We keep hearing the same thing from contractors and councils who look after sports pitches: mowing eats their people's days, and the clippings left behind smother the turf. I'd like us to build them a driverless battery mower with its own grass collector. It should mow and pick up in one pass, empty itself at the edge of the field, and also mow without the collector. One person has to be able to take the collector off and park it without tools. Plan on 200 a year.

It should cut at least 550 mm wide, at any height from 25 to 100 mm set remotely, and follow uneven ground without scalping it. I want 5 km/h on the flat and 7 degree slopes with the collector full, which means 130 litres or 45 kg of damp clippings. It needs five hours on a charge. Work with 48 V and an average draw of 800 W. Mower and collector together have to pass a 1.1 m gate, stay under 1.1 m high when travelling, and weigh no more than 320 kg empty, for the customers' trailers. It lives outdoors in rain and wet grass, so IPX4. If it touches someone, it must stop before anything hard reaches them. Customers already stock 13 x 6.50-6 turf wheels with four M10 bolts on a 100 mm circle, so the driven wheels must be those.

Aim for a build cost of about €12,000, with no more than €40,000 of tooling in total. We have the usual machine builder's shop for sheet, tube, machining, welding, painting and wiring. Our suppliers do castings, forgings, extrusions, plastics by most routes, rubber, printed parts, gears and circuit boards.

**Design reasoning**

**What the turf asks of the drive**

1. **Load case.** I budget 300 kg empty, so 345 kg with 45 kg of clippings. On 7 degrees, with a rolling resistance of 0.1 on soft turf, the pull is 3,384 N × (0.122 + 0.099) = 748 N. On two 330 mm wheels that is 62 N·m each.

2. **Two driven wheels and casters.** A steered axle needs another actuator and a turning circle. Two separately driven wheels turn the machine on the spot. Each has a bought 48 V, 750 W motor with brake and encoder on a 32:1 reducer, rated at 68 N·m and 150 N·m peak. A 30:1 reducer would give 64 N·m, and at the full 320 kg the slope takes 65. At 90 rpm it does 5.6 km/h. The 48 kg battery lies over this axle for grip.

3. **The reducer doesn't carry the wheel.** A 25 mm C45 axle runs in two 6205 bearings, in a turned aluminium housing bolted to the frame. The wheel's middle is 34.5 mm outside the outer bearing's. With 1.5 kN up and 750 N sideways at the ground, the axle sees 52 + 124 = 176 N·m, or 114 MPa. C45 yields at about 300 MPa, but this stress reverses with every turn, so fatigue at the pressed-on bearing ring is still to be worked out.

4. **A rocking front axle.** A fixed axle would lift a wheel on uneven ground. The front beam rocks 8 degrees each way on a 16 mm pin, which is 84 mm between casters 600 mm apart. Rubber buffers end the swing.

**Cutting without scalping**

5. **Two blades.** One 550 mm blade needs a deck about 575 mm long (9 mm tip clearance and 3 mm skirts). Two staggered 330 mm blades cut 635 mm with 25 mm of overlap, under a deck 530 mm long that bridges less ground. Each sits directly on a sealed 1 kW motor: 3 N·m at 3,200 rpm.

6. **A deck that rides up.** Four 220 mm arms trail, so a bump lifts the deck, and a drag link keeps both pairs parallel. One screw actuator sets the blades from 20 to 120 mm with about 23 mm of its 30 mm stroke. For a deck of some 30 kg it needs 294 N × 220/49 = 1.3 kN and has 2.5 kN. A slot in its lever lets the deck float upward. Four acetal wheels guard the turf.

**Picking up 45 kg of wet grass**

7. **A towed collector.** A hopper on the mower would burden it when nobody collects, and a suction fan would take more of the 800 W than a brush. A towed unit with a brush comes off whole. The 360 mm brush is 792 mm wide, 78 mm more than the cut on each side. Its gearmotor gives 13 N·m at 500 rpm, or 72 N at the tips, and lies outside the end plate, clear of the grass.

8. **A hitch that is stiff in yaw.** A single drawbar jackknifes in reverse. Two arms on 15.8 mm pins pitch 10 degrees each way but don't steer. Full peak torque pulls 300/0.165 = 1.8 kN; on one pin alone, with about 15 mm from the arm to the boss, that is 27 N·m of bending, or 70 MPa of the 300 or so at which C45 yields. The pins have hand grips and spring cotters. A crank jack and a folding rear stand hold the parked collector.

9. **One actuator empties the hopper.** It tips 60 degrees, and two rods pull the tailgate open on the way. The full hopper weighs about 680 N, 337 mm ahead of its pivot. The actuator acts at 152 mm, so it needs 1.5 kN and has 3 kN.

**Touching people, and seeing them first**

10. **Sprung bumpers, with speed held down.** The bumpers give 50 mm, but a flat wall reaches the nose after 36 mm and the hitch lugs after 24 mm. Of 2.1 m/s² of braking, a 7 degree slope leaves 2.1 − 1.2 = 0.9 m/s². With 5.5 mm to trip the switch and 50 ms of delay, the machine would take 5.5 + 10 + 22 = 38 mm to stop from 0.2 m/s. From 0.1 m/s it takes 5.5 + 5 + 5.6 = 16 mm. From full speed no bumper this short would do. So a safety controller holds 0.1 m/s ahead unless both lidars report a clear field, and always 0.1 m/s astern. In a held turn it keeps the swinging tail to 0.1 m/s too.

11. **A steel hoop for the antennas.** They stand 610 mm apart, so a 10 mm position error turns the heading by about 1 degree. The height limit keeps the hoop low; the dome ends at 970 mm.

**Spending the tooling money once**

12. **Sheet and tube first.** Cast frames and injection-moulded covers would use up €40,000 at 200 a year. Frames, deck and brackets are therefore laser-cut, folded, sawn and welded. The large covers are vacuum-formed ASA, with leaning walls for release. Only the small dome and its base are injection-moulded, because they need bosses and a lip and must let radio through. All four casters share one fork, stem and wheel.

**How the pieces are made**

- Mower frame, deck, hopper frame and the collector's caster beam: mostly S235. The collector's side frames, the front axle's yoke, forks and lift tubes: S355. Powder-coated after welding.
- Axles, hubs, pins and blade adapters: turned C45, zinc-plated.
- Blades: 4 mm wear steel, with wings folded at a 12 mm radius.
- Caster sockets: finished on the lathe, then bonded into welded sleeves, so welding doesn't distort the bearing seats.
- Hopper sides and control box: aluminium sheet.
- Seals: 5 mm EPDM foam, squeezed to 3.4 mm.
- Bought: motors, actuators, battery, controllers, sensors, wheels, bearings, jack and stand.

**Cables**

- Mast leads run inside the hoop. Deck, hitch and stop-button cables have free loops.
- Each 48 V branch has its own fuse. The stop buttons open a contactor and take the enable from all motor controllers.

**Order of assembly and service**

1. Weld and coat the frames.
2. Pin in the front axle with its casters and bumper; fit the rear bumper.
3. Fit the electrics and battery, then the deck lift and wheel drives.
4. Pin on the finished deck; fit mast and covers.
5. Build the collector: casters, carrier, brush, gearmotor, hood, hopper.
6. Couple the two and test the stops.

For service the rear cover unlatches first, over battery and fuses; the front cover lies under its edge. The brush drops out downward once its gearmotor and bearing are off.

**Check against the brief**

- Cut width: met, 635 mm. Height: met, 20 to 120 mm.
- Following the ground without scalping: to be tested.
- Speed: met, 5.6 km/h.
- Slope: torque to be tested, 62 of 68 N·m at 300 kg and 65 at the full 320 kg, which is still close on a guessed rolling resistance. Grip on wet turf is to be tested, once the load on the drive wheels is worked out and shows what grip 748 N needs.
- Collector: 0.75 × 0.77 × 0.254 m = 147 L inside, but the heap slopes back from the open mouth. Whether the brush picks up cleanly in one pass and gets 130 L in, and 45 kg on the 1 mm floor, are to be tested.
- Emptying itself: force met, 1.5 of 3 kN. How well wet grass slides out at 60 degrees is to be tested.
- Five hours: met at 800 W. An 83 Ah battery would give 48 × 83 / 800 = 4.98 h, a minute short and with no reserve for ageing. The 105 Ah battery gives 6.3 h when new, and at 80% of its capacity still 48 × 105 × 0.8 / 800 = 5.04 h. Its fifteen 3.2 V cells measure about 130 × 37 × 200 mm each. Lying in two rows they take 400 × 296 × 130 mm, which the 450 × 320 × 190 mm case holds with its electronics above them. The 800 W average itself is to be tested. With the rolling resistance guessed above, a full machine takes 338 N × 1.39 m/s = 470 W at the wheels on the flat. That leaves 330 W for losses, blades, brush and electronics; their draw must be worked out before release, and the battery sized to it.
- Gate: met without side bumpers, 983 mm over gearmotor and height knob, and about 1,000 mm with both front casters swung outward. That leaves 50 mm a side for bumpers; casters 640 mm apart would leave 30 mm. With the bumpers the width is to be measured.
- Travelling height: met, 970 mm.
- Mass: to be weighed on the first machine. My sum of the assemblies comes to about 300 kg. That leaves 20 kg for the added bumpers and scanners.
- IPX4: to be tested.
- Touch: missed. Where a flat wall meets a bumper first, the held 0.1 m/s is slow enough by the sum: 16 mm of stopping down a 7 degree slope, against 36 mm to the nose and 24 mm to the hitch lugs. Whether wet turf gives the 1.2 + 0.4 = 1.6 m/s² of braking that keeps this under 24 mm is to be tested. But the drive tyres and the collector reach out past the 700 mm front bar. After reversing, the front casters point forward and stand 90 mm ahead of it. Faster travel relies on the lidars. Switched bumpers must reach past casters, tyres and collector; their shape and guides, within 50 mm a side, are still to be worked out. Safety-rated outdoor scanners must replace the lidars, at a price still to be worked out.
- Collector off without tools, and mowing alone: met. Jack, stand, pins, cotters and plug all work by hand; the mower stands on its own four wheels, and a cap on its socket bridges the collector's stop button.
- Wheels: met, four M10 on 100 mm.
- Build cost and tooling: not costed. Both must be added up from suppliers' prices, against €12,000 and €40,000, before release. Folded steel, formed covers and shared casters serve them.

Weak spots: the collector has no bumper of its own, and right behind the tailgate the mast lidar sees only what is taller than 0.66 m. That can hide a child, so a low scanner at the tail must find the space clear before the pair reverses or tips. The hitch is also stiff in roll, so on twisted ground the tyres and frames must give. That stays open: the twist that lifts a drive wheel must be worked out, and if pitches have more, the hitch needs a roll joint.

The model that follows has neither these bumpers nor these scanners yet. It can't be released to work near people until both are in.

design.py (build123d, millimetres) builds the pieces and their assembly, and ends with product, the parts list, where each made piece names the folder of its shop programs. Its other words: bodies: what moves as one, the first standing still; joins: how the copies of a body hold; joints: a tree, each at 0 in the pose drawn; stops: copies that meet at the end of a range; loops: pins that close a linkage; couples: gears, screws, belts and cables; followers: pushed along until they touch; rolls: how it runs on the floor; springs: their two ends; cables: drawn only; order: each copy with the way it comes from, and how far; show: about six seconds of the product at work; along: threaded on before the wire is fixed; carries: the load of its use; yearly: how many are made in a year; spec: the ratings, loads, sizes and flows of such a product; drives: what moves each axis; tools: tool points with their payload; unit: two parts of one bought reducer or screw. Part 1 of 6:

FILE: design.py
"""Driverless turf mower with its grass collector. x points rearward, the drive axle lies at x = 0."""

from functools import cache
from math import acos, asin, atan2, cos, degrees, dist, hypot, radians, sin, tan

from build123d import *


SIDES = (-1, 1)  # left, right
UP, DOWN, FORE, AFT, LEFT, RIGHT = (0, 0, 1), (0, 0, -1), (-1, 0, 0), (1, 0, 0), (0, -1, 0), (0, 1, 0)


def polar(r, angle, about=(0, 0)):
    return about[0] + r * cos(radians(angle)), about[1] + r * sin(radians(angle))


def ring(diameter, count, first=45):
    return [polar(diameter / 2, first + 360 * k / count) for k in range(count)]


def corners(x, y):
    return [(a * x, b * y) for b in SIDES for a in SIDES]


def ears(centre, ear, angle=0):
    return [polar(s * ear, angle, centre) for s in SIDES]


def bearing_of(a, b):
    return degrees(atan2(b[1] - a[1], b[0] - a[0]))


def swung(point, about, angle):
    return polar(dist(point, about), bearing_of(about, point) + angle, about)


# Stock: tubes as width, height, wall, corner radius
RAIL_TUBE = (30, 40, 2, 4)
FRAME_TUBE = (25, 25, 2, 3)
HOPPER_TUBE = (20, 20, 1.5, 3)
BAR_TUBE = (40, 20, 2, 4)
BEAM_TUBE = (80, 30, 2, 4)
SPACER_TUBE, RING_SPACER, LIFT_TUBE, SLEEVE_TUBE, BLOCK_SLEEVE, BAR_D = (18, 2.5), (32, 3), (25, 3), (16, 2.5), (13, 2), 16
THIN, SHEET, PLATE, THICK = 1.5, 2, 3, 6
SEAT_FIT, FLOAT_FIT, JOURNAL_FIT, SLIDE_FIT = -0.02, 0.01, 0.01, -0.02  # N7, H7, k5 and g6, on the diameter
SIDE_PLAY = 3  # on each side where one weldment swings inside another
FOAM_T, FOAM_FITTED = 5, 3.4  # seals
CLEAR = {3: 3.4, 4: 4.5, 5: 5.5, 6: 6.6, 8: 9, 10: 11, 12: 13.5}
WASHERS = {6: (6.4, 12, 1.6), 8: (8.4, 16, 1.6), 10: (10.5, 20, 2), 12: (13, 24, 2.5)}  # ISO 7089
CLINCH = {4: (5.4, 7.9), 5: (6.4, 8.7)}  # hole and body of a self-clinching nut
WELD_NUTS = {6: (11, 5), 8: (14, 6.5)}  # across the flats, height
PITCH = {3: 0.5, 4: 0.7, 5: 0.8, 6: 1, 8: 1.25, 10: 1.5, 12: 1.75, 16: 2}

# Mower frame
RAIL_Y, RAIL_Z = 200, 330
RAIL_IN, RAIL_OUT = RAIL_Y - RAIL_TUBE[0] / 2, RAIL_Y + RAIL_TUBE[0] / 2
RAIL_BOTTOM, RAIL_TOP = RAIL_Z - RAIL_TUBE[1] / 2, RAIL_Z + RAIL_TUBE[1] / 2
FRAME_FRONT, FRAME_REAR = -835, 200
FLOOR_T = 4
FLOOR = RAIL_TOP + FLOOR_T
MAST_X, MAST_Y = -395, 320
CROSS_X = (FRAME_FRONT + 15, MAST_X, FRAME_REAR - 15)
TIE_X, TIE_Z, SIDE_PLATE_FRONT = 95, 125, -120  # a tie on each side of the gearmotors
OUTRIGGER_HALF, OUTRIGGER_Y, OUTRIGGER_T, MAST_PORT_D = 88, 348, 4, 22

# Drive wheels: 13 x 6.50-6 turf tyres, hubs 4 x M10 on PCD 100
WHEEL_D, WHEEL_W, WHEEL_Y, WHEEL_PCD = 330, 165, 345, 100
AXLE_Z = WHEEL_D / 2
HOUSING_D, HOUSING_FLANGE_D, HOUSING_PCD, HOUSING_L, HOUSING_FLANGE_T = 70, 115, 95, 115, 10
AXLE_BEARING = (25, 52, 15, 33.6)  # 6205: bore, outside, width, inner ring
AXLE_SEATS, AXLE_FLOAT, AXLE_RELIEF, SEAL_Z, SEAL_W = (2, 88), 0.3, 0.2, 107, 7
AXLE_STUB_D, AXLE_STUB_END, AXLE_SHOULDER_D, AXLE_COLLAR_D, AXLE_END = 22, -48, 32, 35, 188
HUB_START, HUB_FACE, HUB_END, HUB_D, HUB_BOSS_D, HUB_PILOT_D, HUB_FLANGE_T = 117, 155, 159, 125, 50, 60, 12
NUT_THREAD, HUB_THREAD = (25, 1.5, -9, 3), (16, 2, AXLE_END, HUB_END + 1)  # diameter, pitch, from, to
STUB_KEY, HUB_KEY = (6, 6, 36, -28.5), (8, 7, 36, 137)  # DIN 6885 A: width, height, length, middle
STUB_KEY_ANGLES = (0, 180)
WHEEL_RATIO = 32

# Casters: 4.10/3.50-4 tyres
CASTER_D, CASTER_W, TRAIL = 260, 90, 70
FORK_TOP, FORK_T, FORK_IN, FORK_BEND, FORK_LIP = 282, 6, 66, 10, 18
FORK_DROP = FORK_TOP - CASTER_D / 2
STEM_BEARING, WHEEL_BEARING = (25, 47, 12, 32), (12, 32, 10, 18.4)  # 6005, 6201
SOCKET_D, STEM_COLLAR_D, STEM_COLLAR_H, STEM_SPAN = 56, 32, 8, 78  # the span is over both bearings
SOCKET_SLEEVE, SOCKET_SLEEVE_L, SOCKET_FOOT_D, SOCKET_GLUE = (64, 4), 42, 60, 0.15  # each socket is finished on the lathe and bonded into a welded sleeve
SOCKET_HOLE_D, SOCKET_Z = SOCKET_SLEEVE[0] + 0.4, FORK_TOP + STEM_COLLAR_H
STEM_TOP = STEM_COLLAR_H + STEM_SPAN + 9
STEM_THREAD = (25, 1.5, STEM_TOP, STEM_TOP - 11)
FRONT_SOCKET_H, REAR_SOCKET_H, CASTER_HUB_W = 130, 96, 70
FRONT_CASTER, REAR_CASTER = (-975, 300), (1125, 300)

# Front axle and bumpers
ROCKER_X, ROCKER_Z, ROCKER_SWING = -875, 345, 8
ROCKER_BLOCK = (65, 40, 30)
ARM_SWEEP = bearing_of((ROCKER_BLOCK[1] / 2, -ROCKER_X), (FRONT_CASTER[1], -FRONT_CASTER[0]))
CHEEK_GAP, PIN_D, PIN_BUSH = 68, 16, (16, 18, 8, 24)
YOKE_FRONT, YOKE_T, YOKE_BUFFER_Y, ROCKER_PIN_SCREW = ROCKER_X - CHEEK_GAP / 2 - THICK, 10, 56, 17
YOKE_HALF = 105  # the base's ends stop the axle once a buffer has given
BUFFER_D, BUFFER_H = 20, 8
BUMPER_FRONT, BUMPER_REAR, BUMPER_TRAVEL = -1085, 270, 50
GUIDE, GUIDE_L, ROD_D, ROD_COLLAR_L, SPRING_L = 30, 50, 12, 34, 86
ROD_TAIL = 13  # behind the guide; it ends just inside the edge of the switch's head
SPRING_D, SPRING_WIRE, SPRING_COILS, SPRING_FREE = 21, 1.8, 13, 110
BUMPER_BOSS_L, BOBBIN_H, BOBBIN_STUD = 14, 15, 10
ROD_START = BUMPER_BOSS_L + BOBBIN_H
FRONT_ROD, REAR_ROD = (245, ROCKER_Z - ROCKER_BLOCK[2] / 2 - PLATE - GUIDE / 2), (RAIL_OUT - GUIDE / 2, 232)
GUIDE_START = ROD_COLLAR_L + SPRING_L
SWITCH_SCREWS = [(s * 11, GUIDE_L - 24) for s in SIDES]
BUMPER_HALF, BUMPER_FLANGE, BUMPER_END_FLANGE, BUMPER_TAPER = 350, 50, 16, (225, 280)  # the flange narrows where the stroke brings it to the caster sockets

# Deck: two blades of 330 cut 635 wide
DECK_FRONT, DECK_REAR, DECK_HALF, DECK_TOP, DECK_BOTTOM = -775, -245, 330, 205, 95
DECK_FRONT_R, DECK_REAR_R = 200, 150
SKIRT_BAND_H, BAND_PLUGS, BAND_PLUG_D = 15, [(55 * k, 0) for k in range(-2, 3)], 6
CUT_HEIGHT, CUT_RANGE = 100, (20, 120)
BLADES = ((-430, -152.5), (-580, 152.5))
BLADE_L, BLADE_W, BLADE_T, BLADE_EDGE_L, BLADE_BEVEL, BLADE_LAND, DOWEL_PITCH = 330, 54, 4, 95, 30, 0.5, 48
WING_BACK, WING_L, WING_W, WING_ANGLE, WING_BEND = 2, 75, 20, 30, 12
BLADE_MOTOR_D, BLADE_MOTOR_PCD, ADAPTER_D, ADAPTER_H, CUP_D, CUP_DEPTH = 104, 128, 70, 56, 62, 22
BLADE_GLAND = (68, 23)  # where the cable enters: radius and height
ROLLER_D, ROLLER_W, ROLLER_Z, ROLLER_X, ROLLER_AXLE_D = 110, 44, 138, (-663, -285), 16
BRACKET_IN, BRACKET_T, BRACKET_H, BRACKET_X, WEB_X = 384, 4, 84, (-577, -545), -400
OUTLET_HALF, OUTLET_SILL, OUTLET_TOP, CHUTE_DEPTH, CHUTE_KNEE, CHUTE_SLOPE = 150, 128, 192, 60, 140, 45

# Deck lift: the deck is drawn by four trailing arms, so that a bump lifts it; a drag link keeps both pairs parallel
LIFT_X, LIFT_Z, LIFT_ARM, LINK_Z = (-785, -510), 282, 220, 272
BLOCK_BORE, BLOCK_HEAD = LIFT_TUBE[0] + 0.3, (18, 11)
LIFT_ANGLE = degrees(asin((LIFT_Z - LINK_Z) / LIFT_ARM))
LINK_X = [x + LIFT_ARM * cos(radians(LIFT_ANGLE)) for x in LIFT_X]
DECK_LUG_OUT, BLOCK, BLOCK_SCREW, PAD_T, LOCATING_RING_D = 236, (80, 30, 18), 26, 10, 36
BUSH_FLANGE = 1
NEST = SIDE_PLAY + BUSH_FLANGE
ARM_Y = DECK_LUG_OUT + NEST + THICK / 2
LIFT_TUBE_HALF = ARM_Y + THICK / 2 + 5
LEVER_L, LEVER_ANGLE, LEVER_SLOT, LIFT_CRANK_ANGLE, DRAG_LINK_Y = 50, 100, 12, 85, 100
LEVER_PIN = polar(LEVER_L, LEVER_ANGLE, (LIFT_X[1], LIFT_Z))
CRANK_PINS = [polar(LEVER_L, LIFT_CRANK_ANGLE, (x, LIFT_Z)) for x in LIFT_X]
LUG_T, LUG_GAP, LUG_H = 5, 20, 27.5
LIFT_BASE = (CROSS_X[0] + RAIL_TUBE[0] / 2 + LUG_H, 324)
COLLAR_D, COLLAR_FLANGE, LINK_BUSH, DECK_LEVELLING, DECK_TAKE_UP = 16, 2, (16, 18, 6, 24), 1.5, 3
COLLAR_L = NEST + THICK + SIDE_PLAY

# Covers: plan corners of the right half, and how far each wall leans in
COVER_T, COVER_EDGE, COVER_H, COVER_LEAN, SEAM_X, SEAM_GAP = 2.5, 6, 209, 7, -390, FOAM_FITTED / 2
LAP, LAP_RAMP, SEAM_TAPE = 22, 3.5, (7, 17)  # the front cover steps down to a flange that carries a foam tape under the rear one
FRONT_PLAN = [(FRAME_FRONT, 215), (-775, 248), (SEAM_X, 266)]
REAR_PLAN = [FRONT_PLAN[-1], (-180, 292), (105, 268), (215, 190)]
REAR_LEANS, TAIL_LEAN, SHOULDER_LEAN, SHOULDER_Y, BONNET_SLOPE = (COVER_LEAN, 16, 9), 11.5, 52, 200, 5.4
TAB_W, TAB_SCREW_Z = 30, 20
LATCH_X, KEEPER_H, STOP_BUTTON, BUTTON_DEPTH = -50, 62, (-540, -160), 52
PANEL_X = FRAME_FRONT + 1
NOSE_PLAN = [(-215, 72), (-160, 108), (0, 138), (85, 138)]
NOSE_Z, NOSE_H, NOSE_DROP, NOSE_SPACER_L = 522.5, 28.5, 46, 70
NOSE_SPACERS, NOSE_POSTS, LIDAR_X = [(x, s * y) for s in SIDES for x, y in ((-165, 28), (-40, 75))], [(-186, s * 50) for s in SIDES], -110
POST_D, POST_L = 14, 52
PANEL_HALF, PANEL_H, PANEL_FOOT = 210, 163, 22
STAY_Y, STAY_T, STAY_W = 50, 4, 27
LIGHT_Y, LIGHT_Z, LIGHT_TILT, LIGHT_SCREWS, CHARGE_SOCKET, PANEL_PORT_Z = 172, 82, 14, ears((0, 0), 16), (105, 70), 95
VENT_Y, VENT_Z, VENT_L, VENT_PITCH = 122, 111, 40, 11

# Electrics
BATTERY_X, BATTERY = -110, (450, 320, 190)
BATTERY_BOLTS = [(BATTERY_X + x, y) for x, y in corners(180, 175)]
CONTROLLER_X, CONTROLLER_Y, CONTROLLER_EAR = -490, (-135, -45, 45, 135), 72
POWER_X, SAFETY_Y, SAFETY_EAR, CONTACTOR_Y, POWER_EAR, BUS_Y, BUS_EAR = -598, -122, 55, 0, 36, 118, 62
BAY_Y, LONG_EAR = 222, 77  # the fuses lie beside the battery, under the cover that unlatches
MAIN_FUSE, FUSE_BLOCK, KEY_FUSE, CHOPPER, CHARGE_FUSE = (-262, -BAY_Y), (-122, -BAY_Y), (20, -BAY_Y), (-122, BAY_Y), (20, BAY_Y)
FUSE_FEED, FUSE_WAYS = (-58, -12), [(19 * k - 36, 20) for k in range(6)]
BUS_STUDS, SAFETY_SOCKETS = ([(pitch * (k - 2), s * 11) for k in range(5) for s in SIDES] for pitch in (22, 19))
RELEASE_AT, RELEASE_EAR, RELEASE_PIVOT, RELEASE_L, RELEASE_SWING, BRAKE_TAB = (163, 5), 38, (-10, -11, 34), 120, 60, (68, -176, 4)  # the tab: radius of its eye, place and thickness
CONVERTER, CONVERTER_EAR = (-725, 160), 52
COMPUTER, COMPUTER_EAR, COMPUTER_SOCKETS = (-722, 64), 60, [(38, 18 * (k - 2)) for k in range(5)]
BOX_AT, BOX, BOX_SCREWS = (-725, -85), (150, 180, 72), corners(62, 81)
BOX_PORTS, BOX_PORT_Z, LID_SCREW_X, LID_DROP = (-66, -33, 12, 50), 38, 45, 16
BOARD, BOARD_HOLES, STANDOFF_H = (120, 150, 1.6), [*corners(55, 70), (55, 8)], 8  # the fifth standoff backs the fuse holders
BOARD_PLUGS = {"supply": (45, -60), "actuator": (45, -40), "computer": (45, 12), "lights": (33, 8), "feedback": (33, 20), "safety": (45, 42), "drives": (45, 57), "battery": (33, 50)}
FLOOR_PORTS, FLOOR_PORT_D, WALL_PORT_D, PANEL_HOLE_D = [*[(-358, y) for y in (-160, -70, 70, 160, 238)], (140, -60), (140, 100)], 32, 24, 22.3
DRAINS, DRAIN_D = [(x, s * y) for x, y in ((-630, 230), (145, 130)) for s in SIDES], 6
TOW_SOCKET, TOW_SOCKET_D, TOW_PLUG_L = (-60, 288), 32, 48

# Mast
HOOP_D, HOOP_WALL, HOOP_R, HOOP_TOP = 35, 2.5, 75, 866
MAST_SOCKET_D, MAST_SOCKET_WALL, MAST_SOCKET_H, MAST_SCREW_Z = 48, 6, 125, (35, 100)
GUSSET_W, MAST_PLATE, MAST_PLATE_SCREW_Y = 24, (160, 115, 22), 135  # the plate: half widths at its top and foot, and its foot under the hoop's axis
BAR_HALF, BAR_SCREW_Y, ANTENNA_Y, ANTENNA_D, ANTENNA_H = 335, 200, 305, 125, 58
BAR_TOP = HOOP_TOP + BAR_TUBE[1]
ANTENNA_POST, ANTENNA_POST_H = (30, 3), 26
SPIGOT_D, SPIGOT_L, ANTENNA_SCREW_Z = 23.8, 16, 18
DOME_D, DOME_BASE_H, DOME_H, DOME_WALL, DOME_LIP, DOME_SEAM, DRAFT = 198, 42, 39, 2.5, 3, 0.2, 1
DOME_FLAT = (-80, 37)  # the base is cut back to a flat front under its rim: place and height
BOSS_D, BOSS_PILOT, RECEIVER_BOSS_H, TOWER_D, TOWER_RISE = 8, 3.4, 26, 12, 14
DOME_SCREWS, CAP_SCREWS, CAMERA_X, SENSOR_EAR = corners(33, 33), corners(30, 70), -64, 30
MAST_LIDAR_X, MAST_LIDAR_DROP, LIDAR_SCREWS = -55, 26, corners(18, 24)  # it hangs low enough to look astern under the hoop
LIDAR_BRACKET_HALF, LIDAR_BRACKET_SCREWS, LENS_DROP, LENS_SLOT = 36, [(-67, s * 48) for s in SIDES], 9, (40, 10)
SENSOR_PORT_D, DOME_PORT_D, BAR_PORT_D, HOOP_PORT_D = 18, 24, 18, 22  # each passes the plugs of its leads
SENSOR_PORT, RECEIVER_SCREWS, RECEIVER_H, SENSOR_SCREWS = (-36, 0), [(0, s * 45) for s in SIDES], 16, ears((0, 0), SENSOR_EAR)

# Hitch
HITCH, HITCH_SWING, HITCH_ARM_T, PEG_D, PEG_AHEAD, HITCH_BOSS_L = (220, 160), 10, 10, 16, 60, 20  # the lugs end 24 ahead of the rear bumper's face
HITCH_LUG_R, PEG_L, HITCH_PIN_D, HITCH_GRIP_L, CLIP_WIRE, CLIP_HOLE = 26, 26, 15.8, 50, 3, 3.5
HITCH_NOSE_D, HITCH_SEAT, HITCH_LEDGE = 12, 14, CLIP_WIRE / 2 + 0.1
HITCH_ARM_Y = RAIL_OUT - NEST - HITCH_ARM_T / 2
JACK_X, JACK_BOLTS, JACK_TUBE, JACK_FOOT_Z, JACK_TOP = 332, (200, 250), 30, 105, 365  # the collector's parking jack has a leg inside each hitch arm
JACK_STROKE, JACK_CRANK_Y, JACK_CRANK_R, JACK_HEAD = 150, 270, 45, 35  # it lifts the hitch 45 above its working height
JACK_Y = HITCH_ARM_Y - HITCH_ARM_T / 2 - JACK_TUBE

# Collector frame: the tubes' centre lines seen from the side
TUBE = FRAME_TUBE[0]
SIDE_IN = 412.5
SIDE_Y, SIDE_OUT = SIDE_IN + TUBE / 2, SIDE_IN + TUBE
SLOPE, SLOPE_FOOT, SLOPE_L = 32, (405, 416), 430
KNEE = polar(SLOPE_L, SLOPE, SLOPE_FOOT)
POST_X, POST_FOOT_Z, CRANK, BED_Z, BED_END = 905, 372, 25, 335, 1632
BED_START = (POST_X + (POST_FOOT_Z - BED_Z) / tan(radians(CRANK)), BED_Z)
WAIST_Z, BRACE_Z, BRACE_ANGLE = 524, 545, 57
WAIST_START = SLOPE_FOOT[0] + (WAIST_Z - SLOPE_FOOT[1]) / tan(radians(SLOPE)) + TUBE / 2 / sin(radians(SLOPE))
FRONT_TIE, POST_TIE_Z = polar(16, SLOPE, SLOPE_FOOT), 390
DROP_X, DROP_Y, DROP_Z = 1548, 152, 215
DROP_BEAM_Z = BED_Z + (RAIL_TUBE[0] - TUBE) / 2
STAND_Y, STAND_PIVOT_Z, STAND_GAP, STAND_TUBE, STAND_BACK_T = 75, 300, 15, 22, 8  # folded down, the rear stand ends just above the ground
BEAM_TOP = BED_Z + TUBE / 2 + BEAM_TUBE[1]
HOOD_LIP, HOOD_END, HOOD_SCREWS, HOOD_TOP_SCREW, TAPPING_PILOT = 25, 885, (60, 200, 340), 50, 3.8
HOOD_PLAN, HOOD_COVER_H = [(-20, 405), (305, 290)], 98
HOOD_UNITS, HOOD_BOARD, HOOD_PORTS = ((170, 150, CONTROLLER_EAR), (170, -150, CONVERTER_EAR)), (170, 0), ((55, 140), (100, -300), (93, 228))
HOOD_PORT_D, CABLE_WAY, HOOD_BUTTON_AT = 32, (38, 35), (230, 50)

# Brush and its carrier
BRUSH, BRUSH_D, BRUSH_HALF, PICKUP_RANGE = (580, 230), 360, 396, 40  # the tips work 50 to 20 above the ground, and go 10 lower as they wear
CARRIER_PIVOT, CARRIER_STOP = (870, KNEE[1]), polar(370, SLOPE, SLOPE_FOOT)
END_PLATE_OUT = SIDE_IN - NEST
END_PLATE_IN = END_PLATE_OUT - PLATE
PLATE_FRONT, PLATE_DISC, PLATE_DISC_D, PLATE_TOP = 384, (575, 335), 340, 10
SHROUD_R, SHROUD_DROP, RELEASE = BRUSH_D / 2 + 10, 25, 45
DUCT_RISE, DUCT_R, DUCT_SLOPE, DUCT_END, DUCT_MOUTH_HALF, CHEEK_H = 200, 290, 6, 115, 360, 70  # the shroud goes on as the duct's roof, up to the hopper's mouth
DUCT_TOP = polar(DUCT_R, 90 + DUCT_SLOPE, polar(DUCT_R, RELEASE - 90, polar(DUCT_RISE, RELEASE, polar(SHROUD_R, 90 + RELEASE, BRUSH))))
CARRIER_TUBE = polar(THIN + RAIL_TUBE[0] / 2, 90 + DUCT_SLOPE, polar(DUCT_END / 2, DUCT_SLOPE, DUCT_TOP))
FLAP_H, FLAP_T, FLAP_STRIP_W, FLAP_SCREWS = 110, 3, 20, (-370, -185, 0, 185, 370)
RAMP_X, RAMP_LEG, RAMP_ANGLE, RAMP_L, RAMP_SCREWS = 872, 132, 41, 210, (-360, -120, 120, 360)
BRUSH_SHAFT_D, STUB_START, STUB_ENDS, CORE_DISCS = 25, 290, (474, 448), (296, 387)
CORE_D, CORE_WALL, STRIPS, STRIP_BACK, STRIP_BAR, STRIP_SCREWS = 76, 2, 8, 6, (3, 12), (-360, -180, 0, 180, 360)
FLANGE_PITCH = 99  # UCFL205
ADJUSTER_L, ADJUSTER_KNOB_D, ADJUSTER_THREAD_L, ADJUSTER_PAD = 180, 63, 24, 30  # the knob stands a hand's room behind the brace
MOTOR_ANGLE, MOTOR_SQUARE, MOTOR_AXIS, MOTOR_SEAMS, MOTOR_END = 70, 86, 45, (45, 100, 220), 232  # the gearmotor lies outside the left end plate; its lengths count from the brush's axis
GEARBOX_W, GEARBOX_H, MOTOR_FOOT_T, MOTOR_PLUG = 78, 78, 8, (140, 56)
MOTOR_BOLTS = [(x, s * 53) for x in (-24, 97) for s in SIDES]
BRUSH_RATIO, HOLLOW_SHAFT_D, CROWN_WHEEL_D, PINION_D, ROTOR_D = 6, 40, 72, 12, 48
GUARD_CAP_D, GUARD_CAP_SCREWS = 70, ring(57, 6, 0)
ADJUSTER_BLOCK, ADJUSTER_BLOCK_X, ADJUSTER_BLOCK_L, ADJUSTER_BORE = (35, 25), POST_X - 10, 85, 13
ADJUSTER_Y, ADJUSTER_Z, ADJUSTER_PAD_X = SIDE_OUT + ADJUSTER_BLOCK[0] / 2, 465, 842
ADJUSTER_PAD_L, RIB_L, RIB_T, RIB_TIP = ADJUSTER_Y - END_PLATE_OUT + 14.5, 285, 5, 6
CARRIER_DROP = degrees(asin((CARRIER_PIVOT[1] - BRUSH[1] + PICKUP_RANGE) / dist(BRUSH, CARRIER_PIVOT))) - bearing_of(BRUSH, CARRIER_PIVOT)
PAD_AHEAD, PAD_BELOW = CARRIER_PIVOT[0] - ADJUSTER_PAD_X - 6, CARRIER_PIVOT[1] - ADJUSTER_Z
ADJUSTER_TRAVEL = round(PAD_AHEAD + (PAD_BELOW * sin(radians(CARRIER_DROP)) - PAD_AHEAD) / cos(radians(CARRIER_DROP)))

# Hopper: its own frame starts at the front of the roof and leans back
HOPPER_AT, HOPPER_LEAN = (900, 705), 3.5
HOPPER_L, HOPPER_HALF, HOPPER_H, HOPPER_SKIN, SQUARE = 770, 385, 295, 1, HOPPER_TUBE[0]
HOPPER_PIVOT, HOPPER_TIP = (1612, BED_Z), 60
STRIP_W, STRIP_T, PANEL_INSET, HOPPER_SCREWS = 28, 5, 10, (60, 405, 715)
GATE_L, GATE_PIVOT_X, GATE_LEVER, GATE_BAR, GATE_BRACE = 785, 650, 160, 20, 125
BALL_HALF = 7
ROD_Y, ROD_FOOT, LIFT_BEAM_X = SIDE_OUT + WASHERS[10][2] + BALL_HALF, (1435, BED_Z), 315
SILL_X, SILL_H = 4, 85
REST_Y = HOPPER_HALF - SQUARE / 2


def on_hopper(x, z):
    """A point of the hopper's own frame, seen from the side."""
    return swung((HOPPER_AT[0] + x, HOPPER_AT[1] + z), HOPPER_AT, -HOPPER_LEAN)


HOPPER_TOP_Z = -HOPPER_SKIN - SQUARE / 2
HOPPER_FLOOR_Z = -HOPPER_H + SQUARE
PIVOT_ON_HOPPER = tuple(v - o for v, o in zip(swung(HOPPER_PIVOT, HOPPER_AT, HOPPER_LEAN), HOPPER_AT))
GATE_PIVOT, ROD_HEAD = on_hopper(GATE_PIVOT_X, HOPPER_TOP_Z), on_hopper(GATE_PIVOT_X - GATE_LEVER, HOPPER_TOP_Z)
TIP_BASE, TIP_PIN = (DROP_X - TUBE / 2 - LUG_H, DROP_Z), on_hopper(LIFT_BEAM_X, HOPPER_FLOOR_Z - RAIL_TUBE[0] - LUG_H)
ROD_END_L, ROD_END_SHANK = 34, 48  # from the ball's centre to the rod, and to the shank's end


# ---------------------------------------------------------------- places and shared features


def at(x, y, z, way=UP, across=None):
    """A place whose z points along way."""
    return Plane((x, y, z), x_dir=across or (RIGHT if abs(Vector(way).X) > 0.99 else AFT), z_dir=way).location


def out(s):
    return (0, s, 0)


def axial(point, y, s):
    """A place at a point of the side view, y off the middle on side s, with its z pointing outward."""
    return at(point[0], s * y, point[1], out(s))


def upright(point, y, t, angle=0):
    """A place for a plate of thickness t that is drawn as seen from the side, with its middle at y."""
    return at(point[0], y + t / 2, point[1], LEFT) * Rot(0, 0, angle)


def member(point, y, angle):
    """A place for a tube that starts at a point of the side view and rises at an angle."""
    dx, dz = polar(1, angle)
    return at(point[0], y, point[1], (dx, 0, dz), (-dz, 0, dx))


def way_of(place, way=UP):
    return tuple(round(v, 6) for v in (place * Pos(*way)).position - place.position)


def outline(points, plane=Plane.XY):
    """A sketch through corners (x, y) or (x, y, radius)."""
    with BuildSketch() as sketch:
        with BuildLine():
            Polyline(*[p[:2] for p in points], close=True)
        make_face()
        for x, y, r in (p for p in points if len(p) == 3):
            fillet(sketch.vertices().sort_by_distance((x, y, 0))[0], r)
    face = sketch.sketch.face()
    return plane * (face if face.normal_at().Z > 0 else -face)


def both_sides(half):
    """Corners on the side y > 0, followed by their mirror images."""
    return [*half, *[(p[0], -p[1], *p[2:]) for p in reversed(half)]]


def both_ends(half):
    return [*half, *[(-p[0], *p[1:]) for p in reversed(half)]]


def oblong(x0, y0, x1, y1, r=0, plane=Plane.XY):
    return outline([(x, y, r) if r else (x, y) for x, y in ((x0, y0), (x1, y0), (x1, y1), (x0, y1))], plane)


def link(a, ra, b, rb, plane=Plane.XY):
    """A sketch of two round ends and the tangents between them."""
    heading, spread = bearing_of(a, b), degrees(acos((ra - rb) / dist(a, b)))
    with BuildSketch() as sketch:
        with BuildLine():
            first = ThreePointArc(polar(ra, heading + spread, a), polar(ra, heading + 180, a), polar(ra, heading - spread, a))
            second = ThreePointArc(polar(rb, heading - spread, b), polar(rb, heading, b), polar(rb, heading + spread, b))
            Line(first @ 1, second @ 0)
            Line(second @ 1, first @ 0)
        make_face()
    face = sketch.sketch.face()
    return plane * (face if face.normal_at().Z > 0 else -face)


def disc(d, z=0, centre=(0, 0), plane=Plane.XY):
    return plane * Pos(*centre, z) * Face(Wire.make_circle(d / 2))


def hexagon(flats, z=0):
    return outline(ring(flats / cos(radians(30)), 6, 0), Plane.XY.offset(z))


def profile(points):
    """Half of a round piece's section, as corners (radius, z) or (radius, z, fillet)."""
    return outline(points, Plane.XZ)


def holes(d, points, plane=Plane.XY, depth=None):
    with Locations(*[plane.location * Pos(*p) for p in points]):
        Hole(d / 2, depth)


def tapped(d, points, depth, plane=Plane.XY):
    """Blind threads under the plane, drilled three pitches deeper."""
    holes(d, points, plane, depth)
    holes(d - PITCH[d], points, plane, depth + 3 * PITCH[d])


def keyway(key, shaft_d, z0=None, z1=None, angle=0):
    """A DIN 6885 keyway at an angle from the side +x: in a shaft, or from z0 to z1 through a hub."""
    width, height, length, middle = key
    floor = shaft_d / 2 - height / 2 - 0.5
    if z0 is None:
        ends = (0, middle - (length - width) / 2), (0, middle + (length - width) / 2)
        extrude(link(ends[0], width / 2, ends[1], width / 2, Plane.YZ.rotated((0, 0, angle)).offset(floor)), height, mode=Mode.SUBTRACT)
    else:
        extrude(oblong(0, -width / 2, floor + height + 0.3, width / 2, plane=Plane.XY.rotated((0, 0, angle)).offset(z0)), z1 - z0, mode=Mode.SUBTRACT)


def fold(a, b, t, angle, length=0, r=None, sheet=Plane.XY):
    """Bends a flange up from the edge a to b of a sheet that lies on a plane, with the metal on its left.
    Gives the flange's plane: x from the middle of the edge toward a, y away from the bend."""
    r, half = r or t, dist(a, b) / 2
    start, end = sheet.from_local_coords(a), sheet.from_local_coords(b)
    edge = Plane((start + end) / 2, x_dir=start - end, z_dir=sheet.z_dir)
    hinge = Axis(edge.from_local_coords((0, 0, t + r if angle > 0 else -r)), edge.x_dir * (1 if angle > 0 else -1))
    revolve(oblong(-half, 0, half, t, plane=edge * Rot(90, 0, 0)), hinge, abs(angle))
    turn = Axis((0, 0, 0), hinge.direction)
    flange = Plane(hinge.position + (edge.origin - hinge.position).rotate(turn, abs(angle)), x_dir=edge.x_dir, z_dir=edge.z_dir.rotate(turn, abs(angle)))
    if length:
        extrude(oblong(-half, 0, half, length, plane=flange), t)
    return flange


def tube(section, length, start=0, end=0):
    """A square or round tube along z, with its ends mitred about y."""
    w = section[0]
    with BuildSketch(Plane.XY.offset(-w * bool(start))) as sketch:
        if len(section) == 2:
            Circle(w / 2)
            Circle(w / 2 - section[1], mode=Mode.SUBTRACT)
        else:
            RectangleRounded(w, section[1], section[3])
            RectangleRounded(w - 2 * section[2], section[1] - 2 * section[2], section[3] - section[2], mode=Mode.SUBTRACT)
    extrude(sketch.sketch, length + w * bool(start) + w * bool(end))
    for z, mitre, keep in ((0, start, Keep.TOP), (length, end, Keep.BOTTOM)):
        if mitre:
            split(bisect_by=Plane((0, 0, z), z_dir=(-sin(radians(mitre)), 0, cos(radians(mitre)))), keep=keep)


def wall(a, b, lean, z=0):
    """The plane of a cover's wall that stands on the line a to b, with the outside on its left, and leans in."""
    nx, ny = polar(cos(radians(lean)), bearing_of(a, b) + 90)
    return Plane((*a, z), x_dir=(b[0] - a[0], b[1] - a[1], 0), z_dir=(nx, ny, sin(radians(lean))))


def roof(x, z, slope=0):
    return Plane((x, 0, z), x_dir=(cos(radians(slope)), 0, sin(radians(slope))), z_dir=(-sin(radians(slope)), 0, cos(radians(slope))))


def mirrored(plane):
    flip = lambda v: (v.X, -v.Y, v.Z)
    return Plane(flip(plane.origin), x_dir=flip(plane.x_dir), z_dir=flip(plane.z_dir))


def faceted(facets, depth=0):
    """The solid inside a cover's facets and their mirror images, with rounded creases, depth under the skin."""
    with BuildPart() as body:
        with Locations((0, 0, 200)):
            Box(2400, 1200, 500)
        for plane in [*facets, *[mirrored(p) for p in facets if abs(p.z_dir.Y) > 1e-6]]:
            split(bisect_by=plane.offset(-COVER_EDGE), keep=Keep.BOTTOM)
        offset(amount=COVER_EDGE - depth, kind=Kind.ARC)
    return body.part


def shell(facets, rim=FOAM_FITTED, solid=faceted):
    add(solid(facets))
    add(solid(facets, COVER_T), mode=Mode.SUBTRACT)
    split(bisect_by=Plane.XY.offset(rim))


def rim_seal(plan, tabs):
    """A foam strip under the rim of a cover with these plan corners, notched round the cover's tabs."""
    rim = outline(both_sides([(*p, COVER_EDGE) for p in plan])).outer_wire()
    extrude(Face(rim.offset_2d(2)), FOAM_T, dir=UP)
    extrude(Face(rim.offset_2d(-10)), FOAM_T, dir=UP, mode=Mode.SUBTRACT)
    for plane, along in tabs:
        extrude([oblong(-TAB_W / 2 - 1, -20, TAB_W / 2 + 1, -0.7, plane=Plane(under_facet(plane, along, s))) for s in SIDES], FOAM_T, mode=Mode.SUBTRACT)


def on_facet(plane, along, height, s=1):
    """A place on a cover's wall: along from its first corner, height up its slope, z outward and x along the rim."""
    spot = Plane(plane.origin + plane.x_dir * along + plane.x_dir.cross(plane.z_dir) * height, x_dir=-plane.x_dir, z_dir=plane.z_dir)
    return (spot if s > 0 else Plane(mirrored(spot).origin, x_dir=-mirrored(spot).x_dir, z_dir=mirrored(spot).z_dir)).location


def under_facet(plane, along, s=1):
    """A place on the floor at the foot of a wall's inner face, with y outward."""
    foot = on_facet(plane, along, 0, s)
    flat = Vector(*way_of(foot)[:2], 0)
    return Plane(foot.position - flat.normalized() * COVER_T / flat.length, x_dir=flat.cross(Vector(UP)), z_dir=UP).location


FRONT_SIDE = wall(FRONT_PLAN[1], FRONT_PLAN[2], COVER_LEAN)
BONNET = roof(SEAM_X, COVER_H, BONNET_SLOPE)
SHOULDER_DOWN = Vector(0, sin(radians(SHOULDER_LEAN)), -cos(radians(SHOULDER_LEAN)))
FRONT_FACETS = [BONNET, FRONT_SIDE, wall(FRONT_PLAN[0], FRONT_PLAN[1], 5),
                Plane((SEAM_X, SHOULDER_Y, COVER_H), z_dir=(BONNET.x_dir * 420 - Vector(0, 22, 0)).cross(SHOULDER_DOWN))]
REAR_WALLS = [wall(a, b, lean) for a, b, lean in zip(REAR_PLAN, REAR_PLAN[1:], REAR_LEANS)]
REAR_FACETS = [roof(0, COVER_H), *REAR_WALLS, wall(REAR_PLAN[-1], (REAR_PLAN[-1][0], 0), TAIL_LEAN),
               wall((SEAM_X, SHOULDER_Y), (135, SHOULDER_Y + 5), SHOULDER_LEAN, COVER_H)]
SEAM_FACETS = [roof(SEAM_X, COVER_H), REAR_WALLS[0], REAR_FACETS[-1]]
LAP_FACETS = [plane.offset(-COVER_T - FOAM_FITTED) for plane in SEAM_FACETS]
RAMP_FACETS = [Plane(plane.origin - Vector(LAP_RAMP, 0, 0), z_dir=Vector(0, plane.z_dir.Y, plane.z_dir.Z).normalized() + Vector(AFT)) for plane in SEAM_FACETS]
NOSE_EDGES = list(zip([(NOSE_PLAN[0][0], 0), *NOSE_PLAN], NOSE_PLAN))
NOSE_FACETS = [roof(0, NOSE_H), *[wall(a, b, 4) for a, b in NOSE_EDGES], *[wall(a, b, 55, 8) for a, b in NOSE_EDGES], wall(NOSE_PLAN[-1], (NOSE_PLAN[-1][0], 0), 20)]
HOOD_SIDE = wall(*HOOD_PLAN, COVER_LEAN)
HOOD_FACETS = [roof(0, HOOD_COVER_H), roof(80, 92, 19), HOOD_SIDE, wall((HOOD_PLAN[0][0], 0), HOOD_PLAN[0], 4), wall(HOOD_PLAN[1], (HOOD_PLAN[1][0], 0), 13)]
FRONT_TABS, REAR_TAB, HOOD_TABS = (45, 300), 110, (110, 290)
LATCH_ALONG = LATCH_X - REAR_PLAN[1][0]
KEEPER_SCREWS, LATCH_SCREWS = [(s * 13, 0) for s in SIDES], [(s * 20, 22) for s in SIDES]
REAR_BUTTON = on_facet(REAR_WALLS[1], 235, 130)
FRONT_BUTTON = BONNET.location * Pos((STOP_BUTTON[0] - SEAM_X) / cos(radians(BONNET_SLOPE)), STOP_BUTTON[1])
HOOD_BUTTON = on_facet(HOOD_SIDE, *HOOD_BUTTON_AT)

ON_FLOOR = Pos(0, 0, FLOOR)
NOSE = roof(FRAME_FRONT, NOSE_Z, BONNET_SLOPE).location
NOSE_ROOT_X = (PANEL_X - FRAME_FRONT - NOSE_DROP * sin(radians(BONNET_SLOPE))) / cos(radians(BONNET_SLOPE))
PANEL_FACE = at(PANEL_X, 0, FLOOR, FORE, LEFT)  # x to the left, y up
LIGHTS = [PANEL_FACE * Pos(-s * LIGHT_Y, LIGHT_Z) * Rot(0, 0, -s * LIGHT_TILT) for s in SIDES]
HOOD = roof(*polar(TUBE / 2, SLOPE + 90, SLOPE_FOOT), SLOPE).location
ON_HOOD = HOOD * Pos(0, 0, THIN)
HOPPER = roof(*HOPPER_AT, -HOPPER_LEAN).location


# ---------------------------------------------------------------- standard parts


def shank(d, length):
    lead = min(0.12 * d, 0.6)
    revolve(profile([(0, 0), (d / 2, 0), (d / 2, lead - length), (d / 2 - lead, -length), (0, -length)]), Axis.Z)


@cache
def make_socket_screw(d, length):
    head, key = {3: (5.5, 2.5), 4: (7, 3), 5: (8.5, 4), 6: (10, 5), 8: (13, 6)}[d]
    with BuildPart() as part:
        shank(d, length)
        extrude(disc(head), d)
        extrude(hexagon(key, 0.45 * d), d, mode=Mode.SUBTRACT)
    return part.part


@cache
def make_button_screw(d, length):
    head, height, key = {4: (7.6, 2.2, 2.5), 5: (9.5, 2.75, 3), 6: (10.5, 3.3, 4)}[d]
    with BuildPart() as part:
        shank(d, length)
        revolve(profile([(0, 0), (head / 2, 0), (head / 2, 0.15 * height), (0.4 * head, 0.6 * height), (0.21 * head, height), (0, height)]), Axis.Z)
        extrude(hexagon(key, 0.4 * height), height, mode=Mode.SUBTRACT)
    return part.part


FLATS = {5: 8, 6: 10, 8: 13, 10: 16, 12: 18, 16: 24}


@cache
def make_hex_bolt(d, length):
    with BuildPart() as part:
        shank(d, length)
        extrude(hexagon(FLATS[d]), {6: 4, 8: 5.3, 10: 6.4, 12: 7.5}[d])
    return part.part


@cache
def make_nut(d, locking=True):
    height, total = {5: (4.7, 6.2), 8: (6.8, 9.2), 10: (8.4, 11.4), 12: (10.8, 14.4), 16: (14.8, 19.6)}[d]
    with BuildPart() as part:
        extrude(hexagon(FLATS[d]), height)
        if locking:
            revolve(profile([(0, height), (0.47 * FLATS[d], height), (0.4 * FLATS[d], total), (0, total)]), Axis.Z)
        holes(d, [(0, 0)])
    return part.part


@cache
def make_tapping_screw(d, length):
    with BuildPart() as part:
        revolve(profile([(0, -length), (0.1 * d, -length), (d / 2, 0.8 * d - length), (d / 2, 0), (0.95 * d, 0), (0.95 * d, 0.48 * d), (0.63 * d, 0.83 * d), (0, 0.83 * d)]), Axis.Z)
        for x, y in ((0.45 * d, 0.1 * d), (0.1 * d, 0.45 * d)):
            extrude(oblong(-x, -y, x, y, plane=Plane.XY.offset(0.4 * d)), d, mode=Mode.SUBTRACT)
    return part.part


@cache
def make_set_screw(d, length):
    with BuildPart() as part:
        shank(d, length)
        extrude(hexagon(d / 2, -0.39 * d), d, mode=Mode.SUBTRACT)
    return part.part


@cache
def make_ring(bore, outside, width):
    """A washer, a plain bush, a seal, a panel nut or a coil spring as fitted, each drawn as a plain ring"""
    with BuildPart() as part:
        extrude(disc(outside), width)
        holes(bore, [(0, 0)])
    return part.part


def make_inner_ring(bearing):
    return make_ring(bearing[0], bearing[3], bearing[2])


def make_outer_ring(bearing):
    return make_ring(bearing[3] + 0.2, bearing[1], bearing[2])


@cache
def make_flanged_bush(bush):
    """Sold oversize (s6) for a reamed hole; drawn as fitted."""
    bore, outside, length, flange = bush
    with BuildPart() as part:
        extrude(disc(outside), -length)
        extrude(disc(flange), BUSH_FLANGE)
        holes(bore + 0.06, [(0, 0)])
    return part.part


@cache
def make_e_clip(groove, outside, t):
    with BuildPart() as part:
        extrude(disc(outside), t)
        holes(groove, [(0, 0)])
        extrude(oblong(-outside, -0.42 * groove, 0, 0.42 * groove), t, mode=Mode.SUBTRACT)
    return part.part


@cache
def make_spring_cotter():
    """DIN 11024; its straight leg lies along x through the pin, whose axis is z."""
    peak = (HITCH_NOSE_D + CLIP_WIRE) / 2 / sin(radians(45)) + 0.1
    with BuildPart() as part:
        with BuildLine():
            FilletPolyline((-22, 0), (42, 0), (42, 18), (22, 18), (7.5, peak - 7.5), (0, peak), (-7.5, peak - 7.5), (-18, 11), radius=(8, 8, 8, 4, 4, 4))
        sweep(disc(CLIP_WIRE, -22, plane=Plane.YZ))
    return part.part


@cache
def make_key(width, height, length):
    with BuildPart() as part:
        extrude(link((0, (width - length) / 2), width / 2, (0, (length - width) / 2), width / 2, Plane.YZ), height)
    return part.part


def keyed(key, shaft_d):
    """Where a key lies in its shaft."""
    return Pos(shaft_d / 2 - key[1] / 2 - 0.5, 0, key[3])


@cache
def make_dowel():
    """ISO 8752 6 x 16, as fitted."""
    with BuildPart() as part:
        revolve(profile([(1.8, 0), (2.6, 0), (3.01, 1.2), (3.01, 14.8), (2.6, 16), (1.8, 16)]), Axis.Z)
        extrude(oblong(0, -0.2, 4, 0.2), 16, mode=Mode.SUBTRACT)
    return part.part


@cache
def make_shoulder_screw():
    """ISO 7379, shoulder 10 x 30, thread M8."""
    with BuildPart() as part:
        shank(8, 43)
        extrude(disc(9.97), -30)
        extrude(disc(16), 7)
        extrude(hexagon(5, 3), 4, mode=Mode.SUBTRACT)
    return part.part


@cache
def make_buffer():
    with BuildPart() as part:
        shank(6, 6)
        extrude(disc(BUFFER_D), BUFFER_H)
    return part.part


@cache
def make_grommet(hole, t, membrane=True):
    """The cables pierce its membrane, which closes on them. Without one it only covers the hole's edge."""
    with BuildPart() as part:
        r = hole / 2
        middle = [(0, 2), (0, 1.2), (r - 3, 1.2)] if membrane else [(r - 3, 2)]
        revolve(profile([(r - 3, -t - 1.5), (r + 1, -t - 1.5), (r + 1, -t), (r, -t), (r, 0), (r + 3, 0), (r + 3, 2), *middle]), Axis.Z)
    return part.part


@cache
def make_round_plug(bore, head, depth):
    with BuildPart() as part:
        revolve(profile([(0, 0), (bore / 2 - 1.5, 0), (bore / 2 - 1.5, -depth), (bore / 2, -depth), (bore / 2 + 0.2, 1 - depth), (bore / 2 + 0.2, 0), (head / 2, 0), (head / 2, 2.5, 1.5), (0, 2.5)]), Axis.Z)
    return part.part


@cache
def make_tube_plug(section):
    w, h, t, r = section
    with BuildPart() as part:
        extrude(oblong(-w / 2, -h / 2, w / 2, h / 2, r), 3)
        t -= 0.03  # its ribs, 0.5 over the tube's bore, are drawn as one tight shank
        extrude(oblong(t - w / 2, t - h / 2, w / 2 - t, h / 2 - t, r - t), -10)
    return part.part


@cache
def make_clinch_nut(d):
    with BuildPart() as part:
        extrude(disc(CLINCH[d][1]), 2)
        extrude(disc(CLINCH[d][0]), -0.9)
        holes(d, [(0, 0)])
    return part.part


@cache
def make_weld_nut(d):
    """DIN 929."""
    flats, height = WELD_NUTS[d]
    with BuildPart() as part:
        extrude(hexagon(flats), height)
        holes(d, [(0, 0)])
    return part.part


@cache
def make_bearing_nut():
    """KM5; its narrow face lies on z = 0."""
    with BuildPart() as part:
        revolve(profile([(12.5, 0), (16, 0), (19, 1.7), (19, 7), (12.5, 7)]), Axis.Z)
        with PolarLocations(19, 4):
            Box(4, 5, 14, mode=Mode.SUBTRACT)
    return part.part


@cache
def make_bobbin():
    with BuildPart() as part:
        extrude(disc(BUFFER_D), BOBBIN_H)
        extrude(disc(6, -BOBBIN_STUD), BOBBIN_H + 2 * BOBBIN_STUD)
    return part.part


@cache
def make_hex_spacer():
    with BuildPart() as part:
        shank(4, 6)
        extrude(hexagon(7), NOSE_SPACER_L)
        holes(4, [(0, 0)], Plane.XY.offset(NOSE_SPACER_L), 10)
    return part.part


# ---------------------------------------------------------------- mower frame


@cache
def make_rail():
    with BuildPart() as part:
        tube(RAIL_TUBE, FRAME_REAR - FRAME_FRONT)
    return part.part


@cache
def make_cross_member():
    with BuildPart() as part:
        tube(RAIL_TUBE, 2 * RAIL_IN)
    return part.part


@cache
def make_tie_tube():
    with BuildPart() as part:
        tube(RAIL_TUBE, 2 * RAIL_OUT)
    return part.part


def latch_foot(s):
    """On the floor at the foot of the rear cover's side, with y outward."""
    return under_facet(REAR_WALLS[1], LATCH_ALONG, s) * Pos(0, COVER_T)


UNIT_THREADS = [p for unit in (*[((CONTROLLER_X, y), CONTROLLER_EAR) for y in CONTROLLER_Y], *[((POWER_X, y), ear, 90) for y, ear in ((SAFETY_Y, SAFETY_EAR), (CONTACTOR_Y, POWER_EAR), (BUS_Y, BUS_EAR))],
                               *[(fuse, POWER_EAR) for fuse in (MAIN_FUSE, KEY_FUSE, CHARGE_FUSE)], (FUSE_BLOCK, LONG_EAR), (CHOPPER, LONG_EAR), (CONVERTER, CONVERTER_EAR), (COMPUTER, COMPUTER_EAR),
                               (RELEASE_AT, RELEASE_EAR, 90)) for p in ears(*unit)]
BOX_THREADS = [(BOX_AT[0] + x, BOX_AT[1] + y) for x, y in BOX_SCREWS]
LATCH_THREADS = [tuple((latch_foot(s) * Pos(*p)).position)[:2] for s in SIDES for p in LATCH_SCREWS]


@cache
def make_floor():
    edge = [(x + 3 * (x > 0), y + 3) for x, y in FRONT_PLAN + REAR_PLAN[1:]]
    with BuildPart() as part:
        extrude(outline(both_sides([(*p, 10) for p in edge])), FLOOR_T)
        for s in SIDES:
            extrude(oblong(-30, -20, 30, 32, 6, Plane(latch_foot(s))), FLOOR_T)
        holes(FLOOR_PORT_D, FLOOR_PORTS)
        holes(DRAIN_D, DRAINS)
        holes(CLEAR[8], BATTERY_BOLTS)
        holes(4, UNIT_THREADS + BOX_THREADS + LATCH_THREADS)
    return part.part

@cache
def make_side_plate():
    hitch, top, r = (HITCH[0], HITCH[1] - AXLE_Z), RAIL_TOP - 5 - AXLE_Z, HITCH_LUG_R
    with BuildPart() as part:
        extrude(outline([(SIDE_PLATE_FRONT, -72, 15), (125, -72, 20), (160, hitch[1] - r, 30), (hitch[0] + r, hitch[1] - r, r - 1), (hitch[0] + r, hitch[1] + r, r - 1),
                         (208, hitch[1] + r, 10), (FRAME_REAR - 5, top, 5), (SIDE_PLATE_FRONT, top, 5)]), THICK)
        holes(HOUSING_D + 0.3, [(0, 0)])
        holes(CLEAR[8], ring(HOUSING_PCD, 4))
        holes(PIN_D + 0.3, [hitch])
        holes(PEG_D + 0.2, [(hitch[0] - PEG_AHEAD, hitch[1])])
    return part.part


@cache
def make_plug_bracket():
    """It hangs under the rear cross member and faces the collector"""
    with BuildPart() as part:
        extrude(outline(both_ends([(26, RAIL_BOTTOM - TOW_SOCKET[1]), (26, -23, 22)])), PLATE)
        holes(TOW_SOCKET_D + 0.3, [(0, 0)])
    return part.part


def hitch_boss_section():
    """The pin stops in the cone of its bore."""
    bore, nose, end = PIN_D / 2 + 0.1, HITCH_NOSE_D / 2 + 0.2, HITCH_BOSS_L + CLIP_WIRE
    return [(bore + 0.5, 0), (15, 0), (15, end - 1), (14, end), (nose, end), (nose, HITCH_SEAT + bore - nose), (bore, HITCH_SEAT), (bore, 0.5)]


@cache
def make_hitch_boss():
    """The cotter lies on its ledge and keeps the pin from turning, so that only the bush wears."""
    with BuildPart() as part:
        revolve(profile(hitch_boss_section()), Axis.Z)
        extrude(oblong(-16, -HITCH_LEDGE, 16, 16, plane=Plane.XY.offset(HITCH_BOSS_L)), CLIP_WIRE, mode=Mode.SUBTRACT)
    return part.part


@cache
def make_hitch_peg():
    with BuildPart() as part:
        extrude(disc(PEG_D), PEG_L)
    return part.part


@cache
def make_outrigger():
    """Its origin lies under the mast's leg, with y outward."""
    x, inner, outer = OUTRIGGER_HALF, RAIL_OUT - MAST_Y, OUTRIGGER_Y - MAST_Y
    with BuildPart() as part:
        extrude(oblong(-x, inner, x, outer), OUTRIGGER_T)
        face = fold((x - 2, outer), (2 - x, outer), OUTRIGGER_T, -90)
        extrude(outline(both_ends([(x - 2, 0), (x - 2, 18), (x - 35, 38, 10)]), face), OUTRIGGER_T)
        fold((x, inner), (x, outer - 2), OUTRIGGER_T, -90, 26)
        fold((-x, outer - 2), (-x, inner), OUTRIGGER_T, -90, 26)
        holes(MAST_PORT_D, [(0, 0)], depth=10)
        way_x, way_y = FLOOR_PORTS[4][0] - MAST_X, FLOOR_PORTS[4][1] - MAST_Y
        extrude(link((way_x, inner), 20, (way_x, way_y), 20), OUTRIGGER_T, mode=Mode.SUBTRACT)  # cable way
    return part.part


@cache
def make_mast_socket():
    with BuildPart() as part:
        tube((MAST_SOCKET_D, MAST_SOCKET_WALL), MAST_SOCKET_H)
        holes(6, [(0, z) for z in MAST_SCREW_Z], Plane.XZ.offset(MAST_SOCKET_D / 2), 10)
    return part.part


@cache
def make_mast_gusset():
    """x inward from the socket, y up from the outrigger."""
    with BuildPart() as part:
        extrude(outline([(0, 0), (GUSSET_W, 0), (GUSSET_W, MAST_SOCKET_H - 16, 8), (0, MAST_SOCKET_H - 2)]), OUTRIGGER_T)
    return part.part


@cache
def make_lift_pad():
    with BuildPart() as part:
        extrude(oblong(-BLOCK[0] / 2, -BLOCK[1] / 2, BLOCK[0] / 2, BLOCK[1] / 2, 3), PAD_T)
        holes(8, [(s * BLOCK_SCREW, 0) for s in SIDES])
    return part.part


@cache
def make_actuator_lug():
    with BuildPart() as part:
        extrude(outline(both_ends([(12.5, -LUG_H), (12.5, 12.5, 12)])), LUG_T)
        holes(10.2, [(0, 0)])
    return part.part


@cache
def make_yoke_base():
    with BuildPart() as part:
        extrude(oblong(YOKE_FRONT - ROCKER_X - 6, -YOKE_HALF, FRAME_FRONT + 24 - ROCKER_X, YOKE_HALF, 10), YOKE_T)
        holes(6, [(-5, s * YOKE_BUFFER_Y) for s in SIDES])
    return part.part


@cache
def make_yoke_cheek():
    with BuildPart() as part:
        extrude(outline(both_ends([(30, RAIL_BOTTOM - ROCKER_Z), (30, 27, 22)])), THICK)
        holes(PIN_D + 0.2, [(0, 0)])
        holes(6, [(0, ROCKER_PIN_SCREW)])
    return part.part


@cache
def make_cover_tab():
    """Its origin lies where its leaning face meets the floor."""
    toe = -2 * PLATE * tan(radians(45 + COVER_LEAN / 2))
    with BuildPart() as part:
        extrude(oblong(-TAB_W / 2, -28, TAB_W / 2, toe), PLATE)
        leg = fold((TAB_W / 2, toe), (-TAB_W / 2, toe), PLATE, 90 + COVER_LEAN, 26)
        holes(CLINCH[5][0], [(0, TAB_SCREW_Z + toe - COVER_T * tan(radians(COVER_LEAN)))], leg, 5)
    return part.part


# ---------------------------------------------------------------- wheel drives: z outward from the side plate's inner face


def axle_housing_section():
    """The outer rings slide in their seats, and the shoulders stand closer than the spacer is long, so that the nut can't preload the balls."""
    r, flange, seat, face = HOUSING_D / 2, HOUSING_FLANGE_D / 2, (AXLE_BEARING[1] + FLOAT_FIT) / 2, THICK + HOUSING_FLANGE_T
    inner, outer = AXLE_SEATS[0] + AXLE_BEARING[2] + AXLE_FLOAT, AXLE_SEATS[1]
    return [(seat + 1, -3), (r - 1, -3), (r, -2), (r, THICK), (flange, THICK), (flange, face), (r, face), (r, HOUSING_L - 1), (r - 1, HOUSING_L), (seat + 1, HOUSING_L),
            (seat, HOUSING_L - 1), (seat, outer), (seat - 3, outer), (seat - 3, inner), (seat, inner), (seat, -2)]


@cache
def make_axle_housing():
    with BuildPart() as part:
        revolve(profile(axle_housing_section()), Axis.Z)
        holes(CLEAR[8], ring(HOUSING_PCD, 4))
    return part.part
